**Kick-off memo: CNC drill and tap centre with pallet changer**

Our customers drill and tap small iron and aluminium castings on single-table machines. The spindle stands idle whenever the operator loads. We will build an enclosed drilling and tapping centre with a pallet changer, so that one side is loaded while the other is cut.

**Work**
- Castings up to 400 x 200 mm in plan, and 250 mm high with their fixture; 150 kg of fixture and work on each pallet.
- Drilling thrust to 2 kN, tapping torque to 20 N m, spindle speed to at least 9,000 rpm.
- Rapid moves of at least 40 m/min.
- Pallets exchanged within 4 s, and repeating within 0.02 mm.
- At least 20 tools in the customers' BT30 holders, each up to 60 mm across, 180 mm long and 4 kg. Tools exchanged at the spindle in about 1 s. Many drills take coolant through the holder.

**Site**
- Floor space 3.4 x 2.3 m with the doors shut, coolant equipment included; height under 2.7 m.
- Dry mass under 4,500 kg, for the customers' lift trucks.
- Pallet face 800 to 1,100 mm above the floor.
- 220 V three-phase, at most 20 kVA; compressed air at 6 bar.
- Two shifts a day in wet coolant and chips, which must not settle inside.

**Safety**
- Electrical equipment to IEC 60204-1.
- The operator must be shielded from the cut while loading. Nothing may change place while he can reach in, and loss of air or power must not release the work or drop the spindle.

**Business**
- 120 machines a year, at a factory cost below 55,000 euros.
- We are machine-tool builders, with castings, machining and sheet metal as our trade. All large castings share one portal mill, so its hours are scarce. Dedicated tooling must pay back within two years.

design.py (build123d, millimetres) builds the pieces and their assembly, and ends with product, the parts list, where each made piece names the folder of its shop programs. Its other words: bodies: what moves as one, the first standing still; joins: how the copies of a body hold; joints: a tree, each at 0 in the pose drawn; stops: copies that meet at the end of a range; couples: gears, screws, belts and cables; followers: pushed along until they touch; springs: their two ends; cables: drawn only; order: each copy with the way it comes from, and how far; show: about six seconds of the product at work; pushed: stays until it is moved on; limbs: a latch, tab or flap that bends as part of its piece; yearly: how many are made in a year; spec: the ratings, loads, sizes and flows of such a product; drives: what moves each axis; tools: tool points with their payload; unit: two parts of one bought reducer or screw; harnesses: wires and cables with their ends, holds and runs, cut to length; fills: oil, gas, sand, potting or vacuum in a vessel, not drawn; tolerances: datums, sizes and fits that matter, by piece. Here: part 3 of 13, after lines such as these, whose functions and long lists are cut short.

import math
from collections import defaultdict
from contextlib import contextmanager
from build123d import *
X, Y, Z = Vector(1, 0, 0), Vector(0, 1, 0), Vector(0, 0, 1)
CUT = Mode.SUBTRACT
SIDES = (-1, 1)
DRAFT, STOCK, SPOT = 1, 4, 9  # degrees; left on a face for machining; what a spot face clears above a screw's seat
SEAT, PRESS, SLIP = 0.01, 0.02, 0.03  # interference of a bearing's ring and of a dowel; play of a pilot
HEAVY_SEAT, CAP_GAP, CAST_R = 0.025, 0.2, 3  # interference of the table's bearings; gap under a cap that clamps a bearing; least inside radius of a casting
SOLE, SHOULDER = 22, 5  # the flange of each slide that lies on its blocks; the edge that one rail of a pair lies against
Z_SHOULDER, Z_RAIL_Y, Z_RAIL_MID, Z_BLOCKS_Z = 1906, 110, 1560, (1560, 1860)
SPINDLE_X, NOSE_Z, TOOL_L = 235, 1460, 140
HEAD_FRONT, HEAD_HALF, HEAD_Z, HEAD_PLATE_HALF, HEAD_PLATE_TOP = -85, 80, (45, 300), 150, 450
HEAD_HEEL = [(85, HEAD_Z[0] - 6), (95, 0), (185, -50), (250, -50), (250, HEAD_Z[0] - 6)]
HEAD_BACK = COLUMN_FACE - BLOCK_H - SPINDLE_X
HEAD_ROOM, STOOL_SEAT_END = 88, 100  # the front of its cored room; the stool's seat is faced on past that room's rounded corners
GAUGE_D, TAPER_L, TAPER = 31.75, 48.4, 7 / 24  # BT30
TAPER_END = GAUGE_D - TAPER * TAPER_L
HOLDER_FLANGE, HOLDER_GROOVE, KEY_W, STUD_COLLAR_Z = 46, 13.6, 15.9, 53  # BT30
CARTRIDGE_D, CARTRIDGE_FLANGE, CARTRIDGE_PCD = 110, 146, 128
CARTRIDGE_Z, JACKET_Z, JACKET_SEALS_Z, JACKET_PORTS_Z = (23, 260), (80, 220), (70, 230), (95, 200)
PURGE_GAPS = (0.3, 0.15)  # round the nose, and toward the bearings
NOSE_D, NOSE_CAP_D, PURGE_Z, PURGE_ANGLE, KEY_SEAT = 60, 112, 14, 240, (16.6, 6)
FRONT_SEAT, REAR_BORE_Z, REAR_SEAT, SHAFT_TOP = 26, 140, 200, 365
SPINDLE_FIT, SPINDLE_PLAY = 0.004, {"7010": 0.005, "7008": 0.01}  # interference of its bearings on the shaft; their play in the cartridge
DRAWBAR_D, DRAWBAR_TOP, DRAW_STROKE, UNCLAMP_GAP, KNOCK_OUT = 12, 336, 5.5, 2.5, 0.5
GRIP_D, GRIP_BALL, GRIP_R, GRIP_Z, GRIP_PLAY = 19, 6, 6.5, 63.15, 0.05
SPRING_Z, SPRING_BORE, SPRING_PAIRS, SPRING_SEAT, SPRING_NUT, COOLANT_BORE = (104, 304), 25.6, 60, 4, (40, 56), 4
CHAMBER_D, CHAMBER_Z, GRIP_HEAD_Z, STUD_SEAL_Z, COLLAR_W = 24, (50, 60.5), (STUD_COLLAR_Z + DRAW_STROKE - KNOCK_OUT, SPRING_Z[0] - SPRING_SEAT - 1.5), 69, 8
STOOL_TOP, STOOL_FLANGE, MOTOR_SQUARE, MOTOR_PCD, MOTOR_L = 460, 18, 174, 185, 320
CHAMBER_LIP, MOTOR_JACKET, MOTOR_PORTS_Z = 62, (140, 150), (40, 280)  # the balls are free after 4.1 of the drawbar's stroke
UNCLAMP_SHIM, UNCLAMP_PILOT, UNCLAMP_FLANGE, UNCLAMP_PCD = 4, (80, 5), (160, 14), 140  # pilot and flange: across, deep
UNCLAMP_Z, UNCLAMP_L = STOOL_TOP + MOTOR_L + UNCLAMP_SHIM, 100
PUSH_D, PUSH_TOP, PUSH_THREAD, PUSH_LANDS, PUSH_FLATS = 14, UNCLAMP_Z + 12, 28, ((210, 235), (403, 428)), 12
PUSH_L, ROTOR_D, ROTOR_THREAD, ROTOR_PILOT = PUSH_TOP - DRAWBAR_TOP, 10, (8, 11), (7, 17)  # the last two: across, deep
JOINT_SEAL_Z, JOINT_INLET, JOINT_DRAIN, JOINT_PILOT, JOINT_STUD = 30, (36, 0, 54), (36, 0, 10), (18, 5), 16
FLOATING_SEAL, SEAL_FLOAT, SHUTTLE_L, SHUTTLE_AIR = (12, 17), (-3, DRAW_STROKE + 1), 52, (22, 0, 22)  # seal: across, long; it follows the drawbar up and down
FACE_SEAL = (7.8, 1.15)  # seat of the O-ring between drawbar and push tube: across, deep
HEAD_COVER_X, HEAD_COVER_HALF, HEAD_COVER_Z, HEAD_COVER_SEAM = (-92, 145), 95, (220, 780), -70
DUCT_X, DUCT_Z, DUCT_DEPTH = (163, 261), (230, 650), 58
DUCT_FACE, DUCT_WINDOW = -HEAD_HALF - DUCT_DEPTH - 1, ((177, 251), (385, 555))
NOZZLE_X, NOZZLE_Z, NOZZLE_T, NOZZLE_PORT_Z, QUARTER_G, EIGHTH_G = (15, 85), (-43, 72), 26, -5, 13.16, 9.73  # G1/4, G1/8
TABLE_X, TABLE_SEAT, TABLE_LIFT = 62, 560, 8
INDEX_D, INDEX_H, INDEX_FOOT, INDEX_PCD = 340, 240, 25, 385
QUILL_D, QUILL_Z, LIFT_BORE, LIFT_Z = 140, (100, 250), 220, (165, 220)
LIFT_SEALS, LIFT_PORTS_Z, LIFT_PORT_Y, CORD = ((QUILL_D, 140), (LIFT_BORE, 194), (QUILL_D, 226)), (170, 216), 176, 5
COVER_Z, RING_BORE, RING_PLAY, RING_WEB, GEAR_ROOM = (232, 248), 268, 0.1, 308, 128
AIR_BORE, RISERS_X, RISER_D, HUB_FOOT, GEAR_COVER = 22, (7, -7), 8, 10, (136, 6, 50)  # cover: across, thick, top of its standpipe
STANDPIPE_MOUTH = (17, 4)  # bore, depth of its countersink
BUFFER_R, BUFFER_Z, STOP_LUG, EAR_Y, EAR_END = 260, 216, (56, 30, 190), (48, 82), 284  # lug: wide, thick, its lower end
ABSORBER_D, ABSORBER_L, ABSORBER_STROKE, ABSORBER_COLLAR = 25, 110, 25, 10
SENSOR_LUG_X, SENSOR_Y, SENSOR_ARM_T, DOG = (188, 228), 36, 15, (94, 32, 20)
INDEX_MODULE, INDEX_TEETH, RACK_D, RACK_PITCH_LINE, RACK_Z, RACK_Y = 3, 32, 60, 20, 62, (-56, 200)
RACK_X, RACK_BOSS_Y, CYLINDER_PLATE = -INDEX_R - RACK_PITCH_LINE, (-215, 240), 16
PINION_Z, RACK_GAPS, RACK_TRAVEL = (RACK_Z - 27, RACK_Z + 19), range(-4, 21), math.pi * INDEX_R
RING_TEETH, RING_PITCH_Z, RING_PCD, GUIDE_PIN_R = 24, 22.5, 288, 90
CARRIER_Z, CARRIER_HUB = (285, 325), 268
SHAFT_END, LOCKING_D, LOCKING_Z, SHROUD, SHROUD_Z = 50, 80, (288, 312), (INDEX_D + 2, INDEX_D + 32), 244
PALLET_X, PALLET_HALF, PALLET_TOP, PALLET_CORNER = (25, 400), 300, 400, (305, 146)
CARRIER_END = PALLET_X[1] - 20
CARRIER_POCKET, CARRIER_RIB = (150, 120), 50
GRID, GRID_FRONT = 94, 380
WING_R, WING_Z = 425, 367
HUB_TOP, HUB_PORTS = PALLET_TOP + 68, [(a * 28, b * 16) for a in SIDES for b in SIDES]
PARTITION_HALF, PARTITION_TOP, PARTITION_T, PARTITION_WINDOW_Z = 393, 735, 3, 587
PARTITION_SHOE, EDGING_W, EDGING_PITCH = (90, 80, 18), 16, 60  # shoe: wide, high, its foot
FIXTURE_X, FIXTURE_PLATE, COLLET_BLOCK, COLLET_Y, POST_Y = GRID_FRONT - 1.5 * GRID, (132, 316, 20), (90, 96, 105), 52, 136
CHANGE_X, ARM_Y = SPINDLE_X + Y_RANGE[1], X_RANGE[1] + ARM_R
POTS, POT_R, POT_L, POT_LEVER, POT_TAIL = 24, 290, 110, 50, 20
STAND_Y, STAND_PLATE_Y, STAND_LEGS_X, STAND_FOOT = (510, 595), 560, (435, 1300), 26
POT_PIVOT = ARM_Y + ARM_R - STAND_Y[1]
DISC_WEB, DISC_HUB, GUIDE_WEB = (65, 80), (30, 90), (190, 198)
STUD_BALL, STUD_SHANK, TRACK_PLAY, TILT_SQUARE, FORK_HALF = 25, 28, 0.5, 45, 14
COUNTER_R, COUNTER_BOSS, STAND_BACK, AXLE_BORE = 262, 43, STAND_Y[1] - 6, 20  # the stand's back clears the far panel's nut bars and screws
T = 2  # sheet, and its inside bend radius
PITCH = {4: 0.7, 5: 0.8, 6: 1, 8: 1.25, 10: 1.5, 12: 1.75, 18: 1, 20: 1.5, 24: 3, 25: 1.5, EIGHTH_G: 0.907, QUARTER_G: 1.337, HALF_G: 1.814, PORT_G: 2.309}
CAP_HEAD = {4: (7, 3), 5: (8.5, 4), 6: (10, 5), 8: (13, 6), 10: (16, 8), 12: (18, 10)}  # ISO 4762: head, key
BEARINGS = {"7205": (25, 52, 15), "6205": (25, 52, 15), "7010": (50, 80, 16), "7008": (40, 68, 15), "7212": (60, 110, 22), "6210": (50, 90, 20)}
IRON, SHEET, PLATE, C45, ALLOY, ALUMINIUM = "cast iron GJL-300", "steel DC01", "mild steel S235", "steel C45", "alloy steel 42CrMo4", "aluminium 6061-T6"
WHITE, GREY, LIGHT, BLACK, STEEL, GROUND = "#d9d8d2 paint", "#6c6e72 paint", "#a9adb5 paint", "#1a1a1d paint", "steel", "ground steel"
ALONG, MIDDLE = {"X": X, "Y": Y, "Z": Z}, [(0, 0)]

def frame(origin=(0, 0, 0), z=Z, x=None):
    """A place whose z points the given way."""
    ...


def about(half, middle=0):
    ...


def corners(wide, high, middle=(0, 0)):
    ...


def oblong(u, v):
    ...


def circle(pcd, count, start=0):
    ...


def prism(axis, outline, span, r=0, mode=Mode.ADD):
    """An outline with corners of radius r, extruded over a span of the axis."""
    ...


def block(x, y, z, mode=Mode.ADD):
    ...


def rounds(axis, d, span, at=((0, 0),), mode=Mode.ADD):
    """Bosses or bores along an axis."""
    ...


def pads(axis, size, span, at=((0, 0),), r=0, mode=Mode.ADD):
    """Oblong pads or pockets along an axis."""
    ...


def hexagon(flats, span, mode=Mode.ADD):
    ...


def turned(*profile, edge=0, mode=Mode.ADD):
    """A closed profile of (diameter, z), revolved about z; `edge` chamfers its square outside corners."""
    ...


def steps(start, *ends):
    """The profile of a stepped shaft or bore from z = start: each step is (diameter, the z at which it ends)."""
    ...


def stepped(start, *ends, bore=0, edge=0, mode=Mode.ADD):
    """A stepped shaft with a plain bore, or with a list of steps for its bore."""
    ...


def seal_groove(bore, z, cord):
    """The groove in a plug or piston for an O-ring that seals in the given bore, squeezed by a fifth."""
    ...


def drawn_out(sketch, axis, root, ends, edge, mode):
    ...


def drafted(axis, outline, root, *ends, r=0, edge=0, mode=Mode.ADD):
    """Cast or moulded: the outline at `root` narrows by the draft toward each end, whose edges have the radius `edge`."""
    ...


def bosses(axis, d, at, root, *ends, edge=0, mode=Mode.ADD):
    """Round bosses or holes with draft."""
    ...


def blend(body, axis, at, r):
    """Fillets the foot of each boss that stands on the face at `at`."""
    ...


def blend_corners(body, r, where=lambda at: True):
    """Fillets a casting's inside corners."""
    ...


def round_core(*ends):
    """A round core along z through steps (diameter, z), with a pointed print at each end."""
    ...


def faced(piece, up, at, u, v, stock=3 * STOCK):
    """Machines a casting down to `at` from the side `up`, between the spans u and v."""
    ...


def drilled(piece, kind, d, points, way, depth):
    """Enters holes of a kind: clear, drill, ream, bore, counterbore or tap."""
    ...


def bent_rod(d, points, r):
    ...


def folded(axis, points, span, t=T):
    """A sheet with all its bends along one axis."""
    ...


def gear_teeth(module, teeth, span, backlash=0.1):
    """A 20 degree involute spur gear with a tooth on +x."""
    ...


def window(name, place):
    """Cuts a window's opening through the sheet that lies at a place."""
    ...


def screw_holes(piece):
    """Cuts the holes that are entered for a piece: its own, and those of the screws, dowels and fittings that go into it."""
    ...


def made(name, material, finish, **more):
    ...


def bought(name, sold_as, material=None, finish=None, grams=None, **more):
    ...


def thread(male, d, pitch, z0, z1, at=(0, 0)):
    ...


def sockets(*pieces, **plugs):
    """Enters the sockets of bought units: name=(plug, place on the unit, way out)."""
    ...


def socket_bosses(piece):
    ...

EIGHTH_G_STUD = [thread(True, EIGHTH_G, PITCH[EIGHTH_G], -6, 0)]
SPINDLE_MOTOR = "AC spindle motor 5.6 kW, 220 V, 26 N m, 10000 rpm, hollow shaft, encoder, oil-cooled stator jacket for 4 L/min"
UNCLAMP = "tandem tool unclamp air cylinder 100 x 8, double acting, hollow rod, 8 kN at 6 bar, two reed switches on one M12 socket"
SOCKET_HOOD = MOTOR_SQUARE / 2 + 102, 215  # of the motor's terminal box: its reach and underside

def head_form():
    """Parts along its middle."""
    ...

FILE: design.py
def head_cores():
    plate = HEAD_BACK - SOLE - 5
    with BuildPart() as cores:
        drafted("Y", [(HEAD_ROOM, 75), (108, 10), (189, -34), (234, -34), (234, 63), (plate, 63), (plate, HEAD_PLATE_TOP + 50), (HEAD_ROOM, HEAD_PLATE_TOP + 50)],
                0, *about(HEAD_HALF - 16), r=14, edge=5)
        add(round_core((CARTRIDGE_D - 10, HEAD_Z[0] - 6), (CARTRIDGE_D - 10, HEAD_Z[1] + 5)))
    return cores.part


@made("Head", IRON, LIGHT)
def make_head():
    wide = about(HEAD_PLATE_HALF + 1)
    with BuildPart() as p:
        add(head_form())
        add(head_cores(), mode=CUT)
        faced("Head", "+X", HEAD_BACK, wide, (0, HEAD_PLATE_TOP + 10))
        faced("Head", "+Z", HEAD_Z[1], (HEAD_FRONT - 1, STOOL_SEAT_END), wide)
        faced("Head", "+Z", HEAD_PLATE_TOP, (HEAD_BACK - 45, HEAD_BACK + 1), wide)
        for span in ((HEAD_FRONT - 1, HEAD_HEEL[0][0] - 2), (HEAD_HEEL[-1][0] + 1, HEAD_BACK + 1)):
            faced("Head", "-Z", HEAD_Z[0], span, wide)
        turned((0, HEAD_Z[0]), (CARTRIDGE_D + 3, HEAD_Z[0]), (CARTRIDGE_D, HEAD_Z[0] + 1.5), (CARTRIDGE_D, HEAD_Z[1]), (0, HEAD_Z[1]), mode=CUT)
        drilled("Head", "tap", 12, [(HEAD_BACK - 12, y, HEAD_PLATE_TOP) for y in about(Z_RAIL_Y)], -Z, 20)  # for lifting eyes
        screw_holes("Head")
    return p.part


@made("Spindle cartridge", C45, GROUND)
def make_spindle_cartridge():
    """The waist is the oil jacket. The front pair of bearings is held fast, the rear pair floats."""
    fit, (_, front, width), rear = CARTRIDGE_D - SLIP, BEARINGS["7010"], BEARINGS["7008"][1]
    with BuildPart() as p:
        stepped(CARTRIDGE_Z[0], (NOSE_CAP_D, FRONT_SEAT), (CARTRIDGE_FLANGE, HEAD_Z[0]), (fit, JACKET_Z[0]), (CARTRIDGE_D - 8, JACKET_Z[1]), (fit, CARTRIDGE_Z[1]),
                bore=[(front + SPINDLE_PLAY["7010"], FRONT_SEAT + 2 * width), (73, REAR_BORE_Z), (rear + SPINDLE_PLAY["7008"], CARTRIDGE_Z[1])], edge=0.8)
        for z in JACKET_SEALS_Z:
            seal_groove(CARTRIDGE_D, z, 3)
        screw_holes("Spindle cartridge")
    return p.part


@made("Nose cap", C45, "blackened steel")
def make_nose_cap():
    """Clamps the front outer rings; purge air flows from its groove out along the nose."""
    outward, inward = (NOSE_D + 2 * gap for gap in PURGE_GAPS)
    with BuildPart() as p:
        turned((NOSE_CAP_D - 2, 6), *steps(7, (NOSE_CAP_D, CARTRIDGE_Z[0] - CAP_GAP), (BEARINGS["7010"][1] - 0.05, FRONT_SEAT)),
               *steps(6, (outward, PURGE_Z - 3), (66, PURGE_Z + 3), (inward, FRONT_SEAT - 3), (72, FRONT_SEAT))[::-1], edge=0.4)
        screw_holes("Nose cap")
    return p.part


def journal(number, seat):
    """The steps under a pair of spindle bearings: relief, seat, relief, the lock nut's thread."""
    bore, _, width = BEARINGS[number]
    nut = seat + 2 * width + COLLAR_W
    return (bore - 0.6, seat + 2), (bore + SPINDLE_FIT, nut - 3), (bore - 2.4, nut), (bore, nut + 16)


@made("Spindle shaft", "case-hardening steel 20MnCr5", GROUND)
def make_spindle_shaft():
    guide = GRIP_D + GRIP_PLAY
    outside = steps(0, (NOSE_D, PURGE_Z - 1.5), (NOSE_D - 3, PURGE_Z + 1.5), (NOSE_D, FRONT_SEAT), *journal("7010", FRONT_SEAT), (47, REAR_SEAT), *journal("7008", REAR_SEAT), (37, 330), (35, SHAFT_TOP))
    socket = [(GAUGE_D, 0), (GAUGE_D - TAPER * CHAMBER_Z[0], CHAMBER_Z[0]), *[(CHAMBER_D, z) for z in CHAMBER_Z]]  # BT30 spindle, and the room into which the balls let go
    bore = steps(CHAMBER_LIP, (guide, SPRING_Z[0] - SPRING_SEAT), (SPRING_BORE, SHAFT_TOP))
    with BuildPart() as p:
        turned(*outside, *(socket + bore)[::-1])
        chamfer([e for e in p.edges().filter_by(GeomType.CIRCLE) if (round(2 * e.radius, 2), round(e.arc_center.Z, 2)) in
                 (outside[0], outside[-1], journal("7010", FRONT_SEAT)[-1], journal("7008", REAR_SEAT)[-1])], 1)
        pads("Z", (20, KEY_W), (0, KEY_SEAT[1]), circle(2 * KEY_SEAT[0] + 20, 2), 3.2, CUT)
        screw_holes("Spindle shaft")
    return p.part


@made("Drive key", ALLOY, "blackened steel")
def make_drive_key():
    with BuildPart() as p:
        prism("Z", oblong((KEY_SEAT[0], 29), about(KEY_W / 2)), (-8, KEY_SEAT[1]), 3.4)
        screw_holes("Drive key")
    return p.part


@made("Front collar", C45, GROUND)
def make_front_collar():
    bore = BEARINGS["7010"][0]
    with BuildPart() as p:
        stepped(0, (bore + 9, COLLAR_W), bore=bore + 0.05, edge=0.4)
    return p.part


@made("Rear collar", C45, GROUND)
def make_rear_collar():
    """Its flange is a gap seal over the rear bearings."""
    bore, outside, _ = BEARINGS["7008"]
    with BuildPart() as p:
        stepped(0, (bore + 9, 2), (outside - 0.6, COLLAR_W), bore=bore + 0.05, edge=0.4)
    return p.part


@made("Drawbar", ALLOY, GROUND, threads=[thread(True, DRAWBAR_D, 1.75, SPRING_Z[1] - 6, DRAWBAR_TOP)])
def make_drawbar():
    """At the end of its stroke its face meets the collar of the pull stud, and knocks the holder out of the taper.
    Each ball's pocket ends in a cup that opens only 5.3 wide into the socket, so the 6 mm ball stays in when the tool is out."""
    socket = [(11.2, STUD_SEAL_Z - 1), (13.4, STUD_SEAL_Z + 1), (11.2, 77.5)]  # takes the pull stud's knob, and seals on it
    cup, pocket = GRIP_R - GRIP_PLAY, GRIP_BALL + 2 * GRIP_PLAY
    with BuildPart() as ball_pocket:
        rounds("X", pocket, (cup - pocket / 2, GRIP_D), [(0, GRIP_Z)])
        fillet(ball_pocket.edges().sort_by(Axis.X)[0], GRIP_BALL / 2)
    with BuildPart() as p:
        turned((GRIP_D - 1, GRIP_HEAD_Z[0]), *steps(GRIP_HEAD_Z[0] + 0.5, (GRIP_D, GRIP_HEAD_Z[1]), (DRAWBAR_D, DRAWBAR_TOP - 1.2)), (DRAWBAR_D - 2.4, DRAWBAR_TOP),
               *steps(GRIP_HEAD_Z[0], *socket, (COOLANT_BORE, DRAWBAR_TOP - FACE_SEAL[1]), (FACE_SEAL[0], DRAWBAR_TOP))[::-1])
        with PolarLocations(0, 4):
            add(ball_pocket.part, mode=CUT)
    return p.part


@bought("Gripper ball", f"BALL {GRIP_BALL}")
def make_gripper_ball():
    with BuildPart() as p:
        Sphere(GRIP_BALL / 2)
    return p.part


@made("Spring seat", ALLOY, GROUND)
def make_spring_seat():
    with BuildPart() as p:
        stepped(0, (SPRING_BORE - 0.3, SPRING_SEAT), bore=DRAWBAR_D + 0.3, edge=0.4)
    return p.part


@bought("Disc spring stack", f"stack of {2 * SPRING_PAIRS} disc springs A25, 25 x 12.2 x 1.5, nested in pairs, free length 213, 3.2 kN as fitted", "spring steel", "blackened steel", 530)
def make_disc_spring_stack():
    each = (SPRING_Z[1] - SPRING_Z[0]) / SPRING_PAIRS
    cone, top = each - 2 * 1.5, SPRING_PAIRS * each

    def gaps(mouth, root, first):
        return [at for k in range(first, SPRING_PAIRS, 2) for at in ((mouth, k * each - cone), (root, k * each), (mouth, k * each + cone))]

    with BuildPart() as p:
        turned((12.2, cone), (25, 0), *gaps(25, 14, 1), (25, top - cone), (12.2, top), *gaps(12.2, 23, 2)[::-1])
    return p.part


@made("Spring nut", ALLOY, GROUND, threads=[thread(False, DRAWBAR_D, 1.75, 0, SPRING_NUT[1])])
def make_spring_nut():
    with BuildPart() as p:
        stepped(0, (SPRING_BORE - 0.06, SPRING_NUT[0]), edge=0.5)
        hexagon(17, SPRING_NUT)
        rounds("Z", DRAWBAR_D, (0, SPRING_NUT[1]), mode=CUT)
    return p.part


PUSH_STEPS = [*[at for start, end in PUSH_LANDS for at in ((PUSH_D - 0.4, start), (PUSH_D - 0.05, end))], (PUSH_D - 0.4, PUSH_L)]


@made("Push tube", ALLOY, GROUND, threads=[thread(True, DRAWBAR_D, 1.75, 0, PUSH_THREAD - 3), thread(False, ROTOR_THREAD[0], 1, PUSH_L - ROTOR_THREAD[1], PUSH_L)])
def make_push_tube():
    """Carries the release stroke and the coolant down through the motor, in whose shaft its two lands run."""
    with BuildPart() as p:
        turned((DRAWBAR_D - 2.4, 0), *steps(1.2, (DRAWBAR_D, PUSH_THREAD), *PUSH_STEPS),
               *steps(0, (COOLANT_BORE, PUSH_L - ROTOR_PILOT[1]), (ROTOR_PILOT[0], PUSH_L - ROTOR_THREAD[1]), (ROTOR_THREAD[0], PUSH_L))[::-1])
        pads("X", (8.2, 24), about(PUSH_D), [(y, PUSH_L) for y in about(PUSH_FLATS / 2 + 4.1)], 4, CUT)  # for a spanner
    return p.part


@bought("Tool holder", "BT30 collet chuck ER20 with bored pull stud and 8 mm drill", "steel", "blackened steel", 620)
def make_tool_holder():
    groove = -HOLDER_GROOVE
    with BuildPart() as p:
        turned((0, -TOOL_L), (8, 2.5 - TOOL_L), (8, -70), (30, -70), (34, -66), (34, -50), (28, -50), (28, -22), (HOLDER_FLANGE, -22), (HOLDER_FLANGE, groove - 4), (38, groove - 1.7),
               (38, groove + 1.7), (HOLDER_FLANGE, groove + 4), (HOLDER_FLANGE, -2), (GAUGE_D, -2), (GAUGE_D, 0), (TAPER_END, TAPER_L),
               (16.5, TAPER_L), (16.5, STUD_COLLAR_Z), (7, STUD_COLLAR_Z), (7, TAPER_L + 16), (11, TAPER_L + 18), (11, TAPER_L + 23), (0, TAPER_L + 23))  # BT30 holder and pull stud
        pads("Z", (16, KEY_W + 0.2), (-22, -2), circle(48.6, 2), mode=CUT)
        stepped(-TOOL_L, (2, -70), (COOLANT_BORE, TAPER_L + 23), mode=CUT)  # coolant runs through stud, chuck and drill
    return p.part


def motor_stool_form():
    """Parts through its axis."""
    with BuildPart() as p:
        rounds("Z", 126, (HEAD_Z[1], STOOL_TOP))
        for half, span, r in ((HEAD_HALF, (HEAD_Z[1] - 11, HEAD_Z[1] + STOOL_FLANGE + 3), 25), (MOTOR_SQUARE / 2, (STOOL_TOP - STOOL_FLANGE - 1, STOOL_TOP + 5), 15)):
            drafted("X", oblong(about(half), span), 0, *about(half))
            fillet([e for e in p.edges().filter_by(Axis.Z) if abs(abs(e.center().X) - half) < 0.01], r)
        drafted("X", corners(50, 80, (0, 385)), -70, -30, r=15, mode=CUT)  # reaches the coupling's clamp screws
        blend_corners(p, CAST_R)
    return p.part


def motor_stool_core():
    return round_core((96, HEAD_Z[1] - 11), (96, STOOL_TOP + 5))


@made("Motor stool", "cast iron", LIGHT)
def make_motor_stool():
    foot, seat, swing = HEAD_Z[1], HEAD_Z[1] + STOOL_FLANGE, 1.5 * MOTOR_SQUARE
    with BuildPart() as p:
        add(motor_stool_form())
        add(motor_stool_core(), mode=CUT)
        stepped(foot - 6, (CARTRIDGE_D - SLIP, foot), (swing, seat), (130, seat + 5), (swing, STOOL_TOP), bore=[(90, STOOL_TOP - 7), (110 + SLIP, STOOL_TOP)], edge=0.5, mode=Mode.INTERSECT)
        screw_holes("Motor stool")
    return p.part


@bought("Spindle motor case", SPINDLE_MOTOR, "aluminium and steel", "black paint", 41000)
def make_spindle_motor_case():
    with BuildPart() as p:
        pads("Z", (MOTOR_SQUARE, MOTOR_SQUARE), (0, MOTOR_L), r=15)
        pads("Z", (60, 60), (15, MOTOR_L), corners(MOTOR_SQUARE - 8, MOTOR_SQUARE - 8), 12, CUT)
        rounds("Z", 110, (-5, 0))
        block((0, MOTOR_SQUARE / 2 + 50), about(48), (150, 260))  # terminal box
        block((MOTOR_SQUARE / 2, SOCKET_HOOD[0]), about(48), (SOCKET_HOOD[1], 260))
        socket_bosses("Spindle motor case")
        stepped(-5, (28.2, MOTOR_L - 10), (24, MOTOR_L - UNCLAMP_PILOT[1] - 2), (UNCLAMP_PILOT[0], MOTOR_L), mode=CUT)
        stepped(MOTOR_PORTS_Z[0] - 10, (MOTOR_JACKET[1], MOTOR_PORTS_Z[1] + 10), bore=MOTOR_JACKET[0], mode=CUT)
        screw_holes("Spindle motor case")
    return p.part


@bought("Spindle motor shaft", SPINDLE_MOTOR, "steel", STEEL, 1450)
def make_spindle_motor_shaft():
    with BuildPart() as p:
        stepped(-62, (28, MOTOR_L - 11), bore=PUSH_D)
    return p.part


@made("Unclamp shim", C45, GROUND)
def make_unclamp_shim():
    """Ground to suit at assembly, it sets the gap between the cylinder's rod and the push tube, and so the knock-out."""
    with BuildPart() as p:
        stepped(0, (UNCLAMP_FLANGE[0], UNCLAMP_SHIM), bore=UNCLAMP_PILOT[0] + 1)
        screw_holes("Unclamp shim")
    return p.part


@bought("Unclamp cylinder", UNCLAMP, "aluminium", "aluminium", 3000, threads=[thread(False, 16, 1.5, UNCLAMP_L - JOINT_STUD - 1, UNCLAMP_L - JOINT_PILOT[1])])
def make_unclamp_cylinder():
    """Its spigot centres it in the motor's end shield, and its top bore centres the rotary joint."""
    with BuildPart() as p:
        stepped(-UNCLAMP_SHIM - UNCLAMP_PILOT[1], (UNCLAMP_PILOT[0] - SLIP, 0), UNCLAMP_FLANGE, (116, UNCLAMP_L),
                bore=[(22.1, UNCLAMP_L - JOINT_STUD - 1.4), (16, UNCLAMP_L - JOINT_PILOT[1]), (JOINT_PILOT[0], UNCLAMP_L)])
        socket_bosses("Unclamp cylinder")
        screw_holes("Unclamp cylinder")
    return p.part


@bought("Unclamp rod", UNCLAMP, "steel", "chrome", 190)
def make_unclamp_rod():
    with BuildPart() as p:
        stepped(0, (22, 68), bore=ROTOR_D + 0.6)
    return p.part


ROTARY_JOINT = "bearingless rotary joint for coolant and air, floating carbide seal of 9.5 stroke, leak port, 70 bar, 15000 rpm, M16 x 1.5 with pilot 18"


@bought("Rotary joint", ROTARY_JOINT, "aluminium", "aluminium", 300, threads=[thread(True, 16, 1.5, -JOINT_STUD, -JOINT_PILOT[1])])
def make_rotary_joint():
    """What leaks past the seal gathers round a standpipe, and runs out by the leak port."""
    guide, roof, seat = FLOATING_SEAL[0] + 0.05, JOINT_SEAL_Z + 5, JOINT_SEAL_Z + FLOATING_SEAL[1] - SEAL_FLOAT[0]
    with BuildPart() as p:
        stepped(-JOINT_STUD, (16, 0.5 - JOINT_PILOT[1]), (JOINT_PILOT[0] - PRESS, 0), (44, JOINT_INLET[2] + 10))
        for (out, _, z), d in ((JOINT_INLET, 18), (JOINT_DRAIN, 12)):
            rounds("X", d, (0, out), [(0, z)])
        turned((0, -JOINT_STUD), *steps(-JOINT_STUD, (ROTOR_D + 0.6, 16)), (15, 16), (15, 6), *steps(6, (32, roof), (guide, seat)), (0, seat), mode=CUT)
        for (out, _, z), start in ((JOINT_INLET, 0), (JOINT_DRAIN, 12)):
            rounds("X", 6, (start, out), [(0, z)], CUT)
        rounds("Z", COOLANT_BORE, (seat, JOINT_INLET[2] + 2), mode=CUT)
        screw_holes("Rotary joint")
    return p.part


@bought("Rotary joint seal", ROTARY_JOINT, "stainless steel", STEEL, 14)
def make_rotary_joint_seal():
    """The pressure keeps it on the rotor. It has room behind it when the drawbar rises to its own stop without a tool."""
    with BuildPart() as p:
        stepped(0, FLOATING_SEAL, bore=COOLANT_BORE)
    return p.part


@bought("Shuttle valve", "shuttle valve for coolant and air, 16 bar, outlet G1/8, barb 8 and push-in 6", "brass", "nickel", 90, threads=EIGHTH_G_STUD)
def make_shuttle_valve():
    """With the coolant off it admits the air that clears the drawbar's bore, and then blows out the open taper."""
    out, _, z = SHUTTLE_AIR
    with BuildPart() as p:
        stepped(-6, (EIGHTH_G, 0), (8, SHUTTLE_L))
        hexagon(19, (0, 34))
        rounds("X", 12, (0, out), [(0, z)])
        rounds("Z", 5, (-6, SHUTTLE_L), mode=CUT)
        rounds("X", 6, (8, out), [(0, z)], CUT)
    return p.part


@bought("Rotary joint rotor", ROTARY_JOINT, "stainless steel", STEEL, 65, threads=[thread(True, ROTOR_THREAD[0], 1, 1 - ROTOR_THREAD[1], 0)])
def make_rotary_joint_rotor():
    """Its pilot seals in the push tube by an O-ring of its own."""
    top = UNCLAMP_Z + UNCLAMP_L + JOINT_SEAL_Z - PUSH_TOP
    with BuildPart() as p:
        stepped(1 - ROTOR_PILOT[1], (ROTOR_PILOT[0] - SLIP, 1 - ROTOR_THREAD[1]), (ROTOR_THREAD[0], 0), (ROTOR_D, top), bore=COOLANT_BORE)
        pads("Z", (2, ROTOR_D), (top - 7.5, top - 2), [(x, 0) for x in about(ROTOR_D / 2)], mode=CUT)  # for a spanner
    return p.part


@made("Head cover", SHEET, LIGHT)
def make_head_cover():
    """Too deep for the brake in one piece: its far side is welded on."""
    front, near = HEAD_COVER_X[0] + T / 2, T / 2 - HEAD_COVER_HALF
    with BuildPart() as p:
        folded("Z", [(HEAD_COVER_X[1], near), (front, near), (front, -near), (HEAD_COVER_SEAM, -near)], HEAD_COVER_Z)
        screw_holes("Head cover")
    return p.part


@made("Head cover side", SHEET, LIGHT)
def make_head_cover_side():
    with BuildPart() as p:
        block((HEAD_COVER_SEAM, HEAD_COVER_X[1]), (HEAD_COVER_HALF - T, HEAD_COVER_HALF), HEAD_COVER_Z)
        screw_holes("Head cover side")
    return p.part


@made("Hose duct", SHEET, LIGHT)
def make_hose_duct():
    (x0, x1), near, far = DUCT_X, -HEAD_HALF - T / 2, -HEAD_HALF - DUCT_DEPTH
    with BuildPart() as p:
        folded("Z", [(x0 - 17, near), (x0, near), (x0, far), (x1, far), (x1, near), (x1 + 17, near)], DUCT_Z)
        prism("Y", oblong(*DUCT_WINDOW), about(T, far), 10, CUT)  # the lines come in from the Z chain
        screw_holes("Hose duct")
    return p.part


@made("Nozzle block", ALUMINIUM, "#2a2628 paint")
def make_nozzle_block():
    with BuildPart() as p:
        block(NOZZLE_X, (-HEAD_HALF - NOZZLE_T, -HEAD_HALF), NOZZLE_Z)
        screw_holes("Nozzle block")
    return p.part


@bought("Blast nozzle", "air nozzle G1/8 with copper tube 6", "brass", "copper", 22, threads=EIGHTH_G_STUD)
def make_blast_nozzle():
    path = [(0, 0, 0), (0, 0, 14), (30, 0, 26)]
    with BuildPart() as p:
        bent_rod(6, path, 9)
        stepped(-6, (EIGHTH_G, 0))
        hexagon(13, (0, 5))
        with BuildPart(mode=CUT):
            bent_rod(3, [(0, 0, -6), *path[1:]], 9)
    return p.part


@bought("Hose elbow", "hose elbow G1/4 with barb 13", "brass", "#b9b29a paint", 60, threads=[thread(True, QUARTER_G, 1.337, -10, 0)])
def make_hose_elbow():
    path = [(0, 0, 0), (0, 0, 18), (36, 0, 18)]
    with BuildPart() as p:
        bent_rod(18, path, 11)
        stepped(-10, (QUARTER_G, 0))
        with BuildPart(mode=CUT):
            bent_rod(8, [(0, 0, -10), *path[1:]], 11)
    return p.part

@bought("Coolant nozzle", "jointed coolant hose G1/4 with round nozzle, 115 long", "acetal", "#2458b0 plastic", 25, threads=[thread(True, QUARTER_G, 1.337, -10, 0)])
def make_coolant_nozzle():
    path = [Vector(0, 0, 0), Vector(0, 0, 20), Vector(0, 80, 70)]
    with BuildPart() as p:
        bent_rod(14, path, 25)
        stepped(-10, (QUARTER_G, 0))
        with Locations([Plane(path[1] + (path[2] - path[1]) * k / 6.5, z_dir=path[2] - path[1]) for k in range(2, 6)]):
            Cylinder(8.5, 8)  # the links
        with BuildPart(mode=CUT):
            bent_rod(6, [(0, 0, -10), *path[1:]], 25)
    return p.part


# ======== Pallet changer, about its axis ========

INDEX_CYLINDER = "ISO air cylinder 100 x 160, cushioned, two reed switches on one M12 socket, ports bushed to G1/8, 4712 N at 6 bar"
sockets("Index cylinder", switches=("M12 4", (53, 0, -149), X))
RACK_AXIS = [(RACK_X, RACK_Z)]


INDEX_BORES = [(QUILL_D, QUILL_Z[0] - 4), (QUILL_D, LIFT_Z[0] - 4), (QUILL_D + 3, LIFT_Z[0]), (LIFT_BORE, LIFT_Z[0]), (LIFT_BORE, COVER_Z[0] - 2.5), (LIFT_BORE + 2.4, COVER_Z[0]),
               (RING_BORE, COVER_Z[0]), (RING_BORE, INDEX_H)]  # with lead-ins for the O-rings


def index_housing_form():
    """Parts through its axis."""
    sole, top, reach, (near, far) = -6, INDEX_H + 6, INDEX_PCD / 2 + 18, RACK_BOSS_Y
    with BuildPart() as p:
        for span in ((sole, INDEX_FOOT + 6), (185, top)):
            drafted("X", oblong(about(reach + 10), span), 0, *about(reach + 5))
        block(about(reach), about(reach), (INDEX_FOOT + 6, 200))
        turned((0, sole), (2 * reach, sole), (2 * reach, INDEX_FOOT + 6), (180, INDEX_FOOT + 6), (180, 120), (INDEX_D, 195), (INDEX_D, top), (0, top), mode=Mode.INTERSECT)
        turned((0, 20), (220, 20), (184, 40), (184, 125), (0, 125))
        drafted("X", oblong((near - 6, far), about(50, RACK_Z)), 0, RACK_X - 50, 14, r=14, edge=10)
        drafted("X", oblong((far - 26, far + 6), about(54, RACK_Z)), 0, *about(90, RACK_X), r=8, edge=4)
        drafted("X", oblong((0, LIFT_PORT_Y + STOCK), about(40, sum(LIFT_PORTS_Z) / 2)), 0, *about(18), r=8, edge=5)
        drafted("X", oblong((SENSOR_Y - 22, EAR_Y[1] - 10), (INDEX_H - 32, top)), 0, SENSOR_LUG_X[1], r=8)
        drafted("X", oblong((EAR_Y[0] - 8, EAR_Y[1] + 8), (BUFFER_Z - 28, top + 2)), 0, *about(EAR_END), r=8)  # ears of the shock absorbers
    return p.part


def index_housing_core():
    bore = LIFT_BORE - 2.5 * STOCK
    with BuildPart() as core:
        add(round_core((GEAR_ROOM, -6), (GEAR_ROOM, LIFT_Z[0] + STOCK), (bore, LIFT_Z[0] + 2 * STOCK), (bore, INDEX_H + 6)))
        rounds("Y", RACK_D - 2.5 * STOCK, (RACK_BOSS_Y[0] - 30, RACK_BOSS_Y[1] + 30), RACK_AXIS)
    return core.part


@made("Index housing", IRON, GREY)
def make_index_housing():
    wide = about(RACK_BOSS_Y[1] + 10)
    with BuildPart() as p:
        add(index_housing_form())
        add(index_housing_core(), mode=CUT)
        faced("Index housing", "-Z", 0, wide, wide)
        faced("Index housing", "+Z", INDEX_H, about(EAR_END + 1), wide)
        for x in about(BUFFER_R):
            faced("Index housing", "-Y", EAR_Y[0], about(26, x), about(30, BUFFER_Z))
        for up, y in zip(("-Y", "+Y"), RACK_BOSS_Y):
            faced("Index housing", up, y, about(95, RACK_X), about(60, RACK_Z))
        faced("Index housing", "+Y", LIFT_PORT_Y, about(25), about(45, sum(LIFT_PORTS_Z) / 2))
        turned((0, INDEX_BORES[0][1]), *INDEX_BORES, (0, INDEX_H), mode=CUT)
        drilled("Index housing", "bore", GEAR_COVER[0], [(0, 0, 0)], Z, GEAR_COVER[1])
        drilled("Index housing", "bore", RACK_D, [(RACK_X, RACK_BOSS_Y[1], RACK_Z)], -Y, RACK_BOSS_Y[1] - RACK_BOSS_Y[0])
        drilled("Index housing", "tap", 12, [(*at, INDEX_H) for at in circle(RING_WEB, 2, 90)], -Z, 22)  # for lifting eyes
        screw_holes("Index housing")
    return p.part


@made("Lift piston", C45, GROUND)
def make_lift_piston():
    _, seat, width = BEARINGS["7212"]
    under = LIFT_Z[0] + 10
    with BuildPart() as p:
        stepped(QUILL_Z[0], (QUILL_D - 0.08, under), (LIFT_BORE - 0.2, LIFT_Z[1] - TABLE_LIFT), (QUILL_D - 0.08, QUILL_Z[1]),
                bore=[(seat - HEAVY_SEAT, QUILL_Z[0] + width), (seat - 12, QUILL_Z[1] - width), (seat - HEAVY_SEAT, QUILL_Z[1])], edge=1)  # housing seat 7212
        for bore, z in LIFT_SEALS:
            seal_groove(bore, z, CORD)
        drilled("Lift piston", "drill", 12.5, [(GUIDE_PIN_R, 0, under)], Z, 22)  # the pin keeps it from turning
        screw_holes("Lift piston")
    return p.part


@made("Lift cover", C45, STEEL)
def make_lift_cover():
    """Shuts the lift cylinder, and centres the lower coupling ring."""
    with BuildPart() as p:
        stepped(LIFT_Z[1], (LIFT_BORE - 0.2, COVER_Z[0]), (RING_BORE - RING_PLAY, COVER_Z[1]), bore=[(QUILL_D, COVER_Z[1] - 7), (QUILL_D + 12, COVER_Z[1])], edge=1)
        seal_groove(LIFT_BORE, (LIFT_Z[1] + COVER_Z[0]) / 2, CORD)
        screw_holes("Lift cover")
    return p.part


@bought("Quill wiper", "metal-cased rod wiper 140 x 152 x 7", "rubber NBR", "black rubber", 45)
def make_quill_wiper():
    with BuildPart() as p:
        turned((QUILL_D + 3, 0), (QUILL_D + 12.06, 0), (QUILL_D + 12.06, 7), (QUILL_D + 4, 7), (QUILL_D - 0.08, 8), (QUILL_D - 0.08, 6.5), (QUILL_D + 3, 4))
    return p.part


@made("Pinion shaft", ALLOY, GROUND)
def make_pinion_shaft():
    """Carries the table. An air tube for each pallet runs up its bore, and twists there as the table swings to and fro."""
    bore, _, width = BEARINGS["7212"]
    with BuildPart() as p:
        gear_teeth(INDEX_MODULE, INDEX_TEETH, PINION_Z)
        stepped(PINION_Z[1] - 5, (72, QUILL_Z[0]), (bore + HEAVY_SEAT, QUILL_Z[0] + width), (bore - 0.6, QUILL_Z[1] - width), (bore + HEAVY_SEAT, QUILL_Z[1] - 4), (bore - 3, QUILL_Z[1]),
                (bore, CARRIER_HUB), (SHAFT_END - PRESS, LOCKING_Z[1]), edge=0.5)
        rounds("Z", AIR_BORE, (PINION_Z[0], LOCKING_Z[1]), mode=CUT)
    return p.part


@bought("Locking assembly", "locking assembly 50 x 80, 1770 N m", "steel", STEEL, 524)
def make_locking_assembly():
    """As tightened: its screws and cones spread its slit rings into a press fit on the shaft and in the hub."""
    high, heads = LOCKING_Z[1] - LOCKING_Z[0], circle((SHAFT_END + LOCKING_D) / 2, 12)
    with BuildPart() as p:
        stepped(0, (LOCKING_D + 2 * PRESS, high), bore=SHAFT_END - 3 * PRESS)
        rounds("Z", CAP_HEAD[8][0], (high, high + 8), heads)
        with BuildSketch(Plane.XY.offset(high + 8)), Locations(heads):
            RegularPolygon(CAP_HEAD[8][1] / 2, 6, major_radius=False)
        extrude(amount=-4, mode=CUT)
    return p.part


@made("Gear room cover", ALUMINIUM, "aluminium")
def make_gear_room_cover():
    """Keeps the grease in and the coolant out; its standpipe leads the air tubes into the pinion shaft."""
    (d, thick, top), (bore, flare) = GEAR_COVER, STANDPIPE_MOUTH
    with BuildPart() as p:
        stepped(0, (d + 0.08, thick), (AIR_BORE - 0.6, top), bore=bore, edge=0.6)
        turned((0, 0), (bore + 2 * flare, 0), (bore, flare), (0, flare), mode=CUT)  # the tubes bend round it
    return p.part


ABSORBER = "industrial shock absorber M25 x 1.5, stroke 25, 136 N m, with stop collar and lock nut"


@bought("Shock absorber", ABSORBER, "steel", "blackened steel", 370, threads=[thread(True, ABSORBER_D, PITCH[ABSORBER_D], 10 - ABSORBER_L, -12)])
def make_shock_absorber():
    """Its collar ends the table's swing 1 before its stroke ends; it is screwed in or out to set the half turn."""
    seat = STOP_LUG[1] / 2 + ABSORBER_COLLAR - EAR_Y[0]
    with BuildPart() as p:
        stepped(-ABSORBER_L, (22, 10 - ABSORBER_L), (ABSORBER_D, -12), (32, ABSORBER_COLLAR))
        hexagon(32, (seat, seat + 8))
        stepped(-20 - ABSORBER_STROKE, (14.1, -12), (8.1, 0), (20, ABSORBER_COLLAR), mode=CUT)
    return p.part


@bought("Shock absorber rod", ABSORBER, "hardened steel", "chrome", 40)
def make_shock_absorber_rod():
    with BuildPart() as p:
        stepped(-20, (14, -12), (8, ABSORBER_STROKE), (19, ABSORBER_STROKE + ABSORBER_COLLAR - 1))
    return p.part


@made("Index rack", ALLOY, GROUND)
def make_index_rack():
    pitch, slope = math.pi * INDEX_MODULE, math.tan(math.radians(20))
    tip, root = RACK_PITCH_LINE + INDEX_MODULE, RACK_PITCH_LINE - 1.25 * INDEX_MODULE
    wide, narrow = pitch / 4 + INDEX_MODULE * slope, pitch / 4 - 1.25 * INDEX_MODULE * slope
    gaps = [(x, k * pitch + z) for k in RACK_GAPS for x, z in ((tip, -wide), (root, -narrow), (root, narrow), (tip, wide))]
    with BuildPart() as p:
        stepped(RACK_Y[0], (RACK_D - 0.06, RACK_Y[1]), edge=1.5)
        prism("Y", [(RACK_D, RACK_Y[0]), (tip, RACK_Y[0]), *gaps, (tip, RACK_Y[1]), (RACK_D, RACK_Y[1])], about(RACK_D), mode=CUT)
        drilled("Index rack", "tap", 20, [(0, 0, RACK_Y[1])], -Z, 44)  # rod end M20x1.5
        screw_holes("Index rack")
    return p.part


@made("Rack end cap", PLATE, "blackened steel")
def make_rack_end_cap():
    with BuildPart() as p:
        pads("Z", (96, 96), (0, 15), r=14)
        screw_holes("Rack end cap")
    return p.part


@made("Cylinder flange", PLATE, "blackened steel")
def make_cylinder_flange():  # ISO mounting 100
    with BuildPart() as p:
        pads("Z", (180, 112), (0, CYLINDER_PLATE), r=8)
        rounds("Z", 55.2, (0, CYLINDER_PLATE), mode=CUT)
        screw_holes("Cylinder flange")
    return p.part


@bought("Index cylinder", INDEX_CYLINDER, "aluminium", "aluminium", 4600)
def make_index_cylinder():  # ISO 15552
    with BuildPart() as p:
        stepped(-302, (55, -298), (106, 0), (55, 38))
        for span in ((-298, -250), (-48, 0)):
            pads("Z", (112, 112), span, r=10)
        rounds("Z", 25.1, (-249, 38), mode=CUT)
        socket_bosses("Index cylinder")
        screw_holes("Index cylinder")
    return p.part


@bought("Index cylinder rod", INDEX_CYLINDER, "steel", "chrome", 1700, threads=[thread(True, 20, 1.5, 56, 96)])
def make_index_cylinder_rod():
    with BuildPart() as p:
        stepped(-244, (25, 56), (20, 96))
    return p.part


RING_TOP, RING_ROOT, RING_FLOOR = RING_PITCH_Z + 2.5, RING_PITCH_Z - 3.5, RING_PITCH_Z - 4.5


def ring_gap(x, z):
    """Half the width of a gap between the coupling's teeth, whose flanks lean 30 degrees."""
    return x * math.tan(math.pi / 2 / RING_TEETH) + (z - RING_PITCH_Z) * math.tan(math.radians(30))


@made("Coupling ring", "nitriding steel 31CrMoV9", GROUND)
def make_coupling_ring():
    """Two alike lie tooth in gap and locate the table."""
    with BuildPart() as gap:
        for x in (148, 175):
            with BuildSketch(Plane.YZ.offset(x)):
                Polygon(*[(s * ring_gap(x, z), z) for s, z in ((-1, RING_ROOT), (1, RING_ROOT), (1, RING_TOP + 1), (-1, RING_TOP + 1))], align=None)
        loft(ruled=True)
    with BuildPart() as p:
        turned((RING_BORE, 0), (INDEX_D, 0), (INDEX_D, RING_TOP), (RING_WEB, RING_TOP), (RING_WEB, RING_FLOOR), (RING_BORE, RING_FLOOR), edge=0.5)
        with PolarLocations(0, RING_TEETH):
            add(gap.part, mode=CUT)
        screw_holes("Coupling ring")
    return p.part


def pallet_carrier_form():
    """Parts at its underside."""
    under, top, end, side = CARRIER_Z[0] + 2, CARRIER_Z[1] + STOCK, CARRIER_END + STOCK, PALLET_HALF + STOCK
    half = [(PALLET_CORNER[0] - 22, -side), (end, 6 - PALLET_CORNER[1]), (end, PALLET_CORNER[1] - 6), (PALLET_CORNER[0] - 22, side)]
    with BuildPart() as p:
        drafted("Z", half + [(-x, -y) for x, y in half], under, top, r=10)
        bosses("Z", SHROUD[1], MIDDLE, under, SHROUD_Z)  # hangs over the coupling, lifted or not, and sheds chips and coolant
        drafted("Z", corners(STOP_LUG[0], STOP_LUG[1] + 2.5 * STOCK, (-BUFFER_R, 0)), under, STOP_LUG[2], r=5)  # meets the shock absorbers
        blend(p, "Z", under, 4)
        bosses("Z", SHROUD[0] - 2 * STOCK, MIDDLE, SHROUD_Z, CARRIER_Z[0] - 3 - STOCK, edge=CAST_R, mode=CUT)
        bosses("Z", 110, MIDDLE, CARRIER_Z[0] - 3 - STOCK, CARRIER_HUB - STOCK)
        blend(p, "Z", CARRIER_Z[0] - 3 - STOCK, 6)
        for at in corners(2 * BUFFER_R, CARRIER_POCKET[1] + CARRIER_RIB):  # the rib between two pockets backs the stop lug, and feeds it as it freezes
            drafted("Z", corners(*CARRIER_POCKET, at), top, CARRIER_Z[0] + 20, r=25, edge=8, mode=CUT)
    return p.part


@made("Pallet carrier", IRON, "#34363a paint")
def make_pallet_carrier():
    long, wide, high = about(CARRIER_END + 10), about(PALLET_HALF + 10), (CARRIER_Z[0], CARRIER_Z[1] + 10)
    with BuildPart() as p:
        add(pallet_carrier_form())
        faced("Pallet carrier", "+Z", CARRIER_Z[1], long, wide)
        faced("Pallet carrier", "-Z", CARRIER_HUB, about(60), about(60))
        for sign, s in zip("-+", SIDES):
            faced("Pallet carrier", sign + "X", s * CARRIER_END, wide, high)
            faced("Pallet carrier", sign + "Y", s * PALLET_HALF, long, high)
            faced("Pallet carrier", sign + "Y", s * STOP_LUG[1] / 2, about(STOP_LUG[0] / 2 + 2, -BUFFER_R), (STOP_LUG[2] - 1, CARRIER_Z[0] - 15))
        stepped(SHROUD_Z, (SHROUD[0], CARRIER_Z[0]), bore=[(106, CARRIER_Z[0] - 3), (RING_BORE - RING_PLAY, CARRIER_Z[0])], mode=CUT)  # seat and pilot of the coupling ring
        drilled("Pallet carrier", "bore", SHAFT_END, [(0, 0, CARRIER_HUB)], Z, CARRIER_Z[1] - CARRIER_HUB)
        drilled("Pallet carrier", "bore", LOCKING_D, [(0, 0, CARRIER_Z[1])], -Z, CARRIER_Z[1] - LOCKING_Z[0])  # locking assembly 50 x 80
        drilled("Pallet carrier", "tap", 12, [(*at, CARRIER_Z[1]) for at in circle(500, 2, 70)], -Z, 22)  # for lifting eyes
        screw_holes("Pallet carrier")
    return p.part


PALLET_SIDE = [(PALLET_X[0], -PALLET_HALF), (PALLET_CORNER[0], -PALLET_HALF), (PALLET_X[1], -PALLET_CORNER[1])]
PALLET_OUTLINE, PALLET_EDGE, GRID_MOUTH = PALLET_SIDE + [(x, -y) for x, y in PALLET_SIDE[::-1]], 2, 16
PALLET_GRID = [(GRID_FRONT - row * GRID, (k - 2.5) * GRID, PALLET_TOP) for row in range(4) for k in range(6) if row or 0 < k < 5]


def pallet_form():
    """Parts at its top, which is poured face down."""
    with BuildPart() as p:
        with BuildSketch(Plane.XY.offset(PALLET_TOP + STOCK), mode=Mode.PRIVATE) as sketch:
            Polygon(*PALLET_OUTLINE, align=None)
            offset(amount=STOCK + 1)
        drawn_out(sketch.sketch, "Z", PALLET_TOP + STOCK, [CARRIER_Z[1] - STOCK], 0, Mode.ADD)
        for y in about(82):
            drafted("Z", corners(270, 140, (200, y)), CARRIER_Z[1] - STOCK, CARRIER_Z[1] + 35, r=25, edge=10, mode=CUT)
    return p.part


@made("Pallet", IRON, "cast iron")
def make_pallet():
    with BuildPart() as p:
        add(pallet_form())
        prism("Z", PALLET_OUTLINE, (CARRIER_Z[1], PALLET_TOP), mode=Mode.INTERSECT)
        chamfer(p.edges().group_by(Axis.Z)[-1], PALLET_EDGE)
        drilled("Pallet", "tap", 12, PALLET_GRID, -Z, 24)
        with Locations(PALLET_GRID):
            CounterSinkHole(6, GRID_MOUTH / 2, 10, 90)
        screw_holes("Pallet")
    return p.part


@made("Switch dog", PLATE, "blackened steel")
def make_switch_dog():
    with BuildPart() as p:
        pads("Z", DOG[:2], (0, DOG[2]), r=2)
        screw_holes("Switch dog")
    return p.part


@made("Sensor arm", PLATE, "zinc steel")
def make_sensor_arm():
    """Holds the sensor that tells by a switch dog whether the table is seated or fully lifted."""
    with BuildPart() as p:
        prism("Z", oblong((SENSOR_LUG_X[0], CARRIER_END + 30), about(17)), (0, SENSOR_ARM_T), 6)
        screw_holes("Sensor arm")
    return p.part


@made("Table wing", SHEET, GREY)
def make_table_wing():
    with BuildPart() as p:
        folded("X", [(PALLET_HALF + T / 2, CARRIER_Z[0] + 5), (PALLET_HALF + T / 2, WING_Z - T / 2), (WING_R + 1, WING_Z - T / 2)], about(PALLET_CORNER[0] - 25))
        rounds("Z", 2 * WING_R, (CARRIER_Z[0], WING_Z), mode=Mode.INTERSECT)
        screw_holes("Table wing")
    return p.part


@made("Partition", "stainless steel 304", "grey steel")
def make_partition():
    foot = CARRIER_Z[1] + PARTITION_T / 2
    with BuildPart() as p:
        folded("Y", [(PALLET_X[0] - 1, foot), (0, foot), (0, PARTITION_TOP)], about(PARTITION_HALF), PARTITION_T)
        for s in SIDES:
            block(about(30), (s * (PALLET_HALF - 2), s * PARTITION_HALF), (CARRIER_Z[1], WING_Z + 1), CUT)  # clears the wings
        block(about(30), about(68), (CARRIER_Z[1], CARRIER_Z[1] + 30), CUT)  # straddles the hub
        block(about(30), about(49), (CARRIER_Z[1], HUB_TOP + 1), CUT)
        window("Partition", PARTITION_WINDOW)
        screw_holes("Partition")
    return p.part


@made("Partition shoe", "stainless steel 304", "grey steel")
def make_partition_shoe():
    """Laps over a lower corner of the partition, and closes it to the wing."""
    wide, high, foot = PARTITION_SHOE
    with BuildPart() as p:
        folded("Y", [(-foot, T / 2), (-T / 2, T / 2), (-T / 2, high)], about(wide / 2))
    return p.part


@made("Partition edging", "stainless steel 304", "grey steel")
def make_partition_edging():
    """Stiffens the partition's top and sides; it is plug welded through its holes."""
    foot, sheet, middle = WING_Z + PARTITION_SHOE[1], (-PARTITION_T / 2 - T, -PARTITION_T / 2), EDGING_W / 2
    plugs = [(EDGING_PITCH * (k - 5.5), PARTITION_TOP - middle) for k in range(12)]
    plugs += [(y, PARTITION_TOP - middle - EDGING_PITCH * k) for y in about(PARTITION_HALF - middle) for k in range(5)]
    with BuildPart() as p:
        prism("X", oblong(about(PARTITION_HALF), (foot, PARTITION_TOP)), sheet)
        prism("X", oblong(about(PARTITION_HALF - EDGING_W), (0, PARTITION_TOP - EDGING_W)), sheet, 3, CUT)
        rounds("X", 6, sheet, plugs, CUT)
    return p.part


HUB_GALLERY_Z, GALLERY_L = HUB_TOP - 44, 43


@made("Fixture air hub", ALUMINIUM, "aluminium")
def make_fixture_air_hub():
    """Each pallet has a riser of its own, from which two plugged galleries lead to that pallet's two ports."""
    with BuildPart() as p:
        stepped(CARRIER_Z[1] + HUB_FOOT, (44, PALLET_TOP + 4), (96, HUB_TOP))
        chamfer(p.edges().sort_by(Axis.Z)[-1], 3)
        screw_holes("Fixture air hub")
    return p.part


@made("Hub foot", PLATE, "zinc steel")
def make_hub_foot():
    with BuildPart() as p:
        pads("Z", (46, 132), (0, HUB_FOOT), r=8)
        pads("Z", (30, 15), (0, HUB_FOOT), r=7, mode=CUT)  # passes the two fittings
        screw_holes("Hub foot")
    return p.part


@made("Fixture plate", C45, "blackened steel")
def make_fixture_plate():
    with BuildPart() as p:
        pads("Z", FIXTURE_PLATE[:2], (0, FIXTURE_PLATE[2]), r=2)
        screw_holes("Fixture plate")
    return p.part


@bought("Collet block", "air collet fixture 96 x 90 x 105, spring closed, 6 bar to open", "steel", STEEL, 6200)
def make_collet_block():
    top = COLLET_BLOCK[2]
    with BuildPart() as p:
        pads("Z", COLLET_BLOCK[:2], (0, top), r=3)
        stepped(top - 3, (62, top), bore=56, mode=CUT)
        turned((0, top), (56, top), (34, top + 10), (0, top + 10))
        rounds("Z", 22, (top - 30, top + 10), mode=CUT)
        with Locations((0, 0, top)), PolarLocations(19, 3):
            Box(19, 1.5, 20, mode=CUT)  # the collet's slits
        screw_holes("Collet block")
    return p.part


@made("Fixture post", C45, STEEL)
def make_fixture_post():
    with BuildPart() as p:
        stepped(0, (44, 10), (34, 62), (56, 72), (66, 105), bore=[(0, 95), (32, 105)], edge=0.8)
        screw_holes("Fixture post")
    return p.part


# ======== Tool changer ========

CAM_UNIT = "tool changer cam gearbox BT30, stroke 130, 0.84 s, with 0.55 kW 220 V brake motor and position sensors"
MAGAZINE_MOTOR = "servo gear motor 0.4 kW, 220 V, right-angle planetary 30 to 1, 34 N m, backlash 6 minutes, brake 1.3 N m, absolute encoder"
TILT_CYLINDER = "compact air cylinder 32 x 100, guided rod, two reed switches on one M12 socket, 480 N at 6 bar"
sockets("Cam unit case", power=("M17 4", (150, 9, 550), Z), switches=("M12 8", (45, -10, 330), Z))
sockets("Magazine motor case", power=("M17 6", (-205, -30, -54), -Y), encoder=("M12 8", (-165, -30, -54), -Y))
sockets("Tilt cylinder", switches=("M12 4", (0, -TILT_SQUARE / 2, -80), -Y))
BALL_R, BALL_Z = POT_R - POT_LEVER, POT_PIVOT + POT_LEVER  # the circle of the pots' ball studs
TRACK = about(STUD_BALL / 2 + TRACK_PLAY, BALL_R)
TILT_Z = GUIDE_WEB[1] + TILT_SQUARE / 2


STAND_DECK, STAND_POST, STAND_TOP, STAND_LEG, STAND_PLATE_X = (830, 960, 1100), (800, 1060, 940), 2090, 55, CHANGE_X - 105  # deck: under, ends, middle; post: front, back, back at its top
STAND_KNEES, STAND_POST_FOOT = (940, 705), 1000  # legs and post are deep where saddle and column leave them room
STAND_CORE_HOLES = {50: [(x, z) for x in STAND_LEGS_X for z in (660, 900)], 70: [(x, 882) for x in (560, 730, 930, 1105, 1200)] + [(900, 1450), (872, 2000)]}
STAND_SLOPE = Vector(STAND_POST[2] - STAND_POST[1], 0, STAND_TOP - STAND_DECK[2] - 40)
TIE_LUG = (70, 36, 12)  # reach, wide, thick
TIE_LUGS = [*[frame(Vector(STAND_POST[1], STAND_BACK - TIE_LUG[2], STAND_DECK[2] + 40) + STAND_SLOPE * share, -Y, STAND_SLOPE) for share in (0.15, 0.5, 0.85)],
            *[frame((x, STAND_BACK - TIE_LUG[2], z), -Y, -X) for x, z in ((870, STAND_TOP), (650, STAND_TOP - 25))]]  # x along the lines, y into the casting


def stand_post(foot, inset=0):
    front, back, crown = STAND_POST
    return [(front + inset, foot + inset), (back - inset, foot + inset), (back - inset, STAND_DECK[2] + 40), (crown - inset, STAND_TOP - inset), (front + inset, STAND_TOP - inset)]
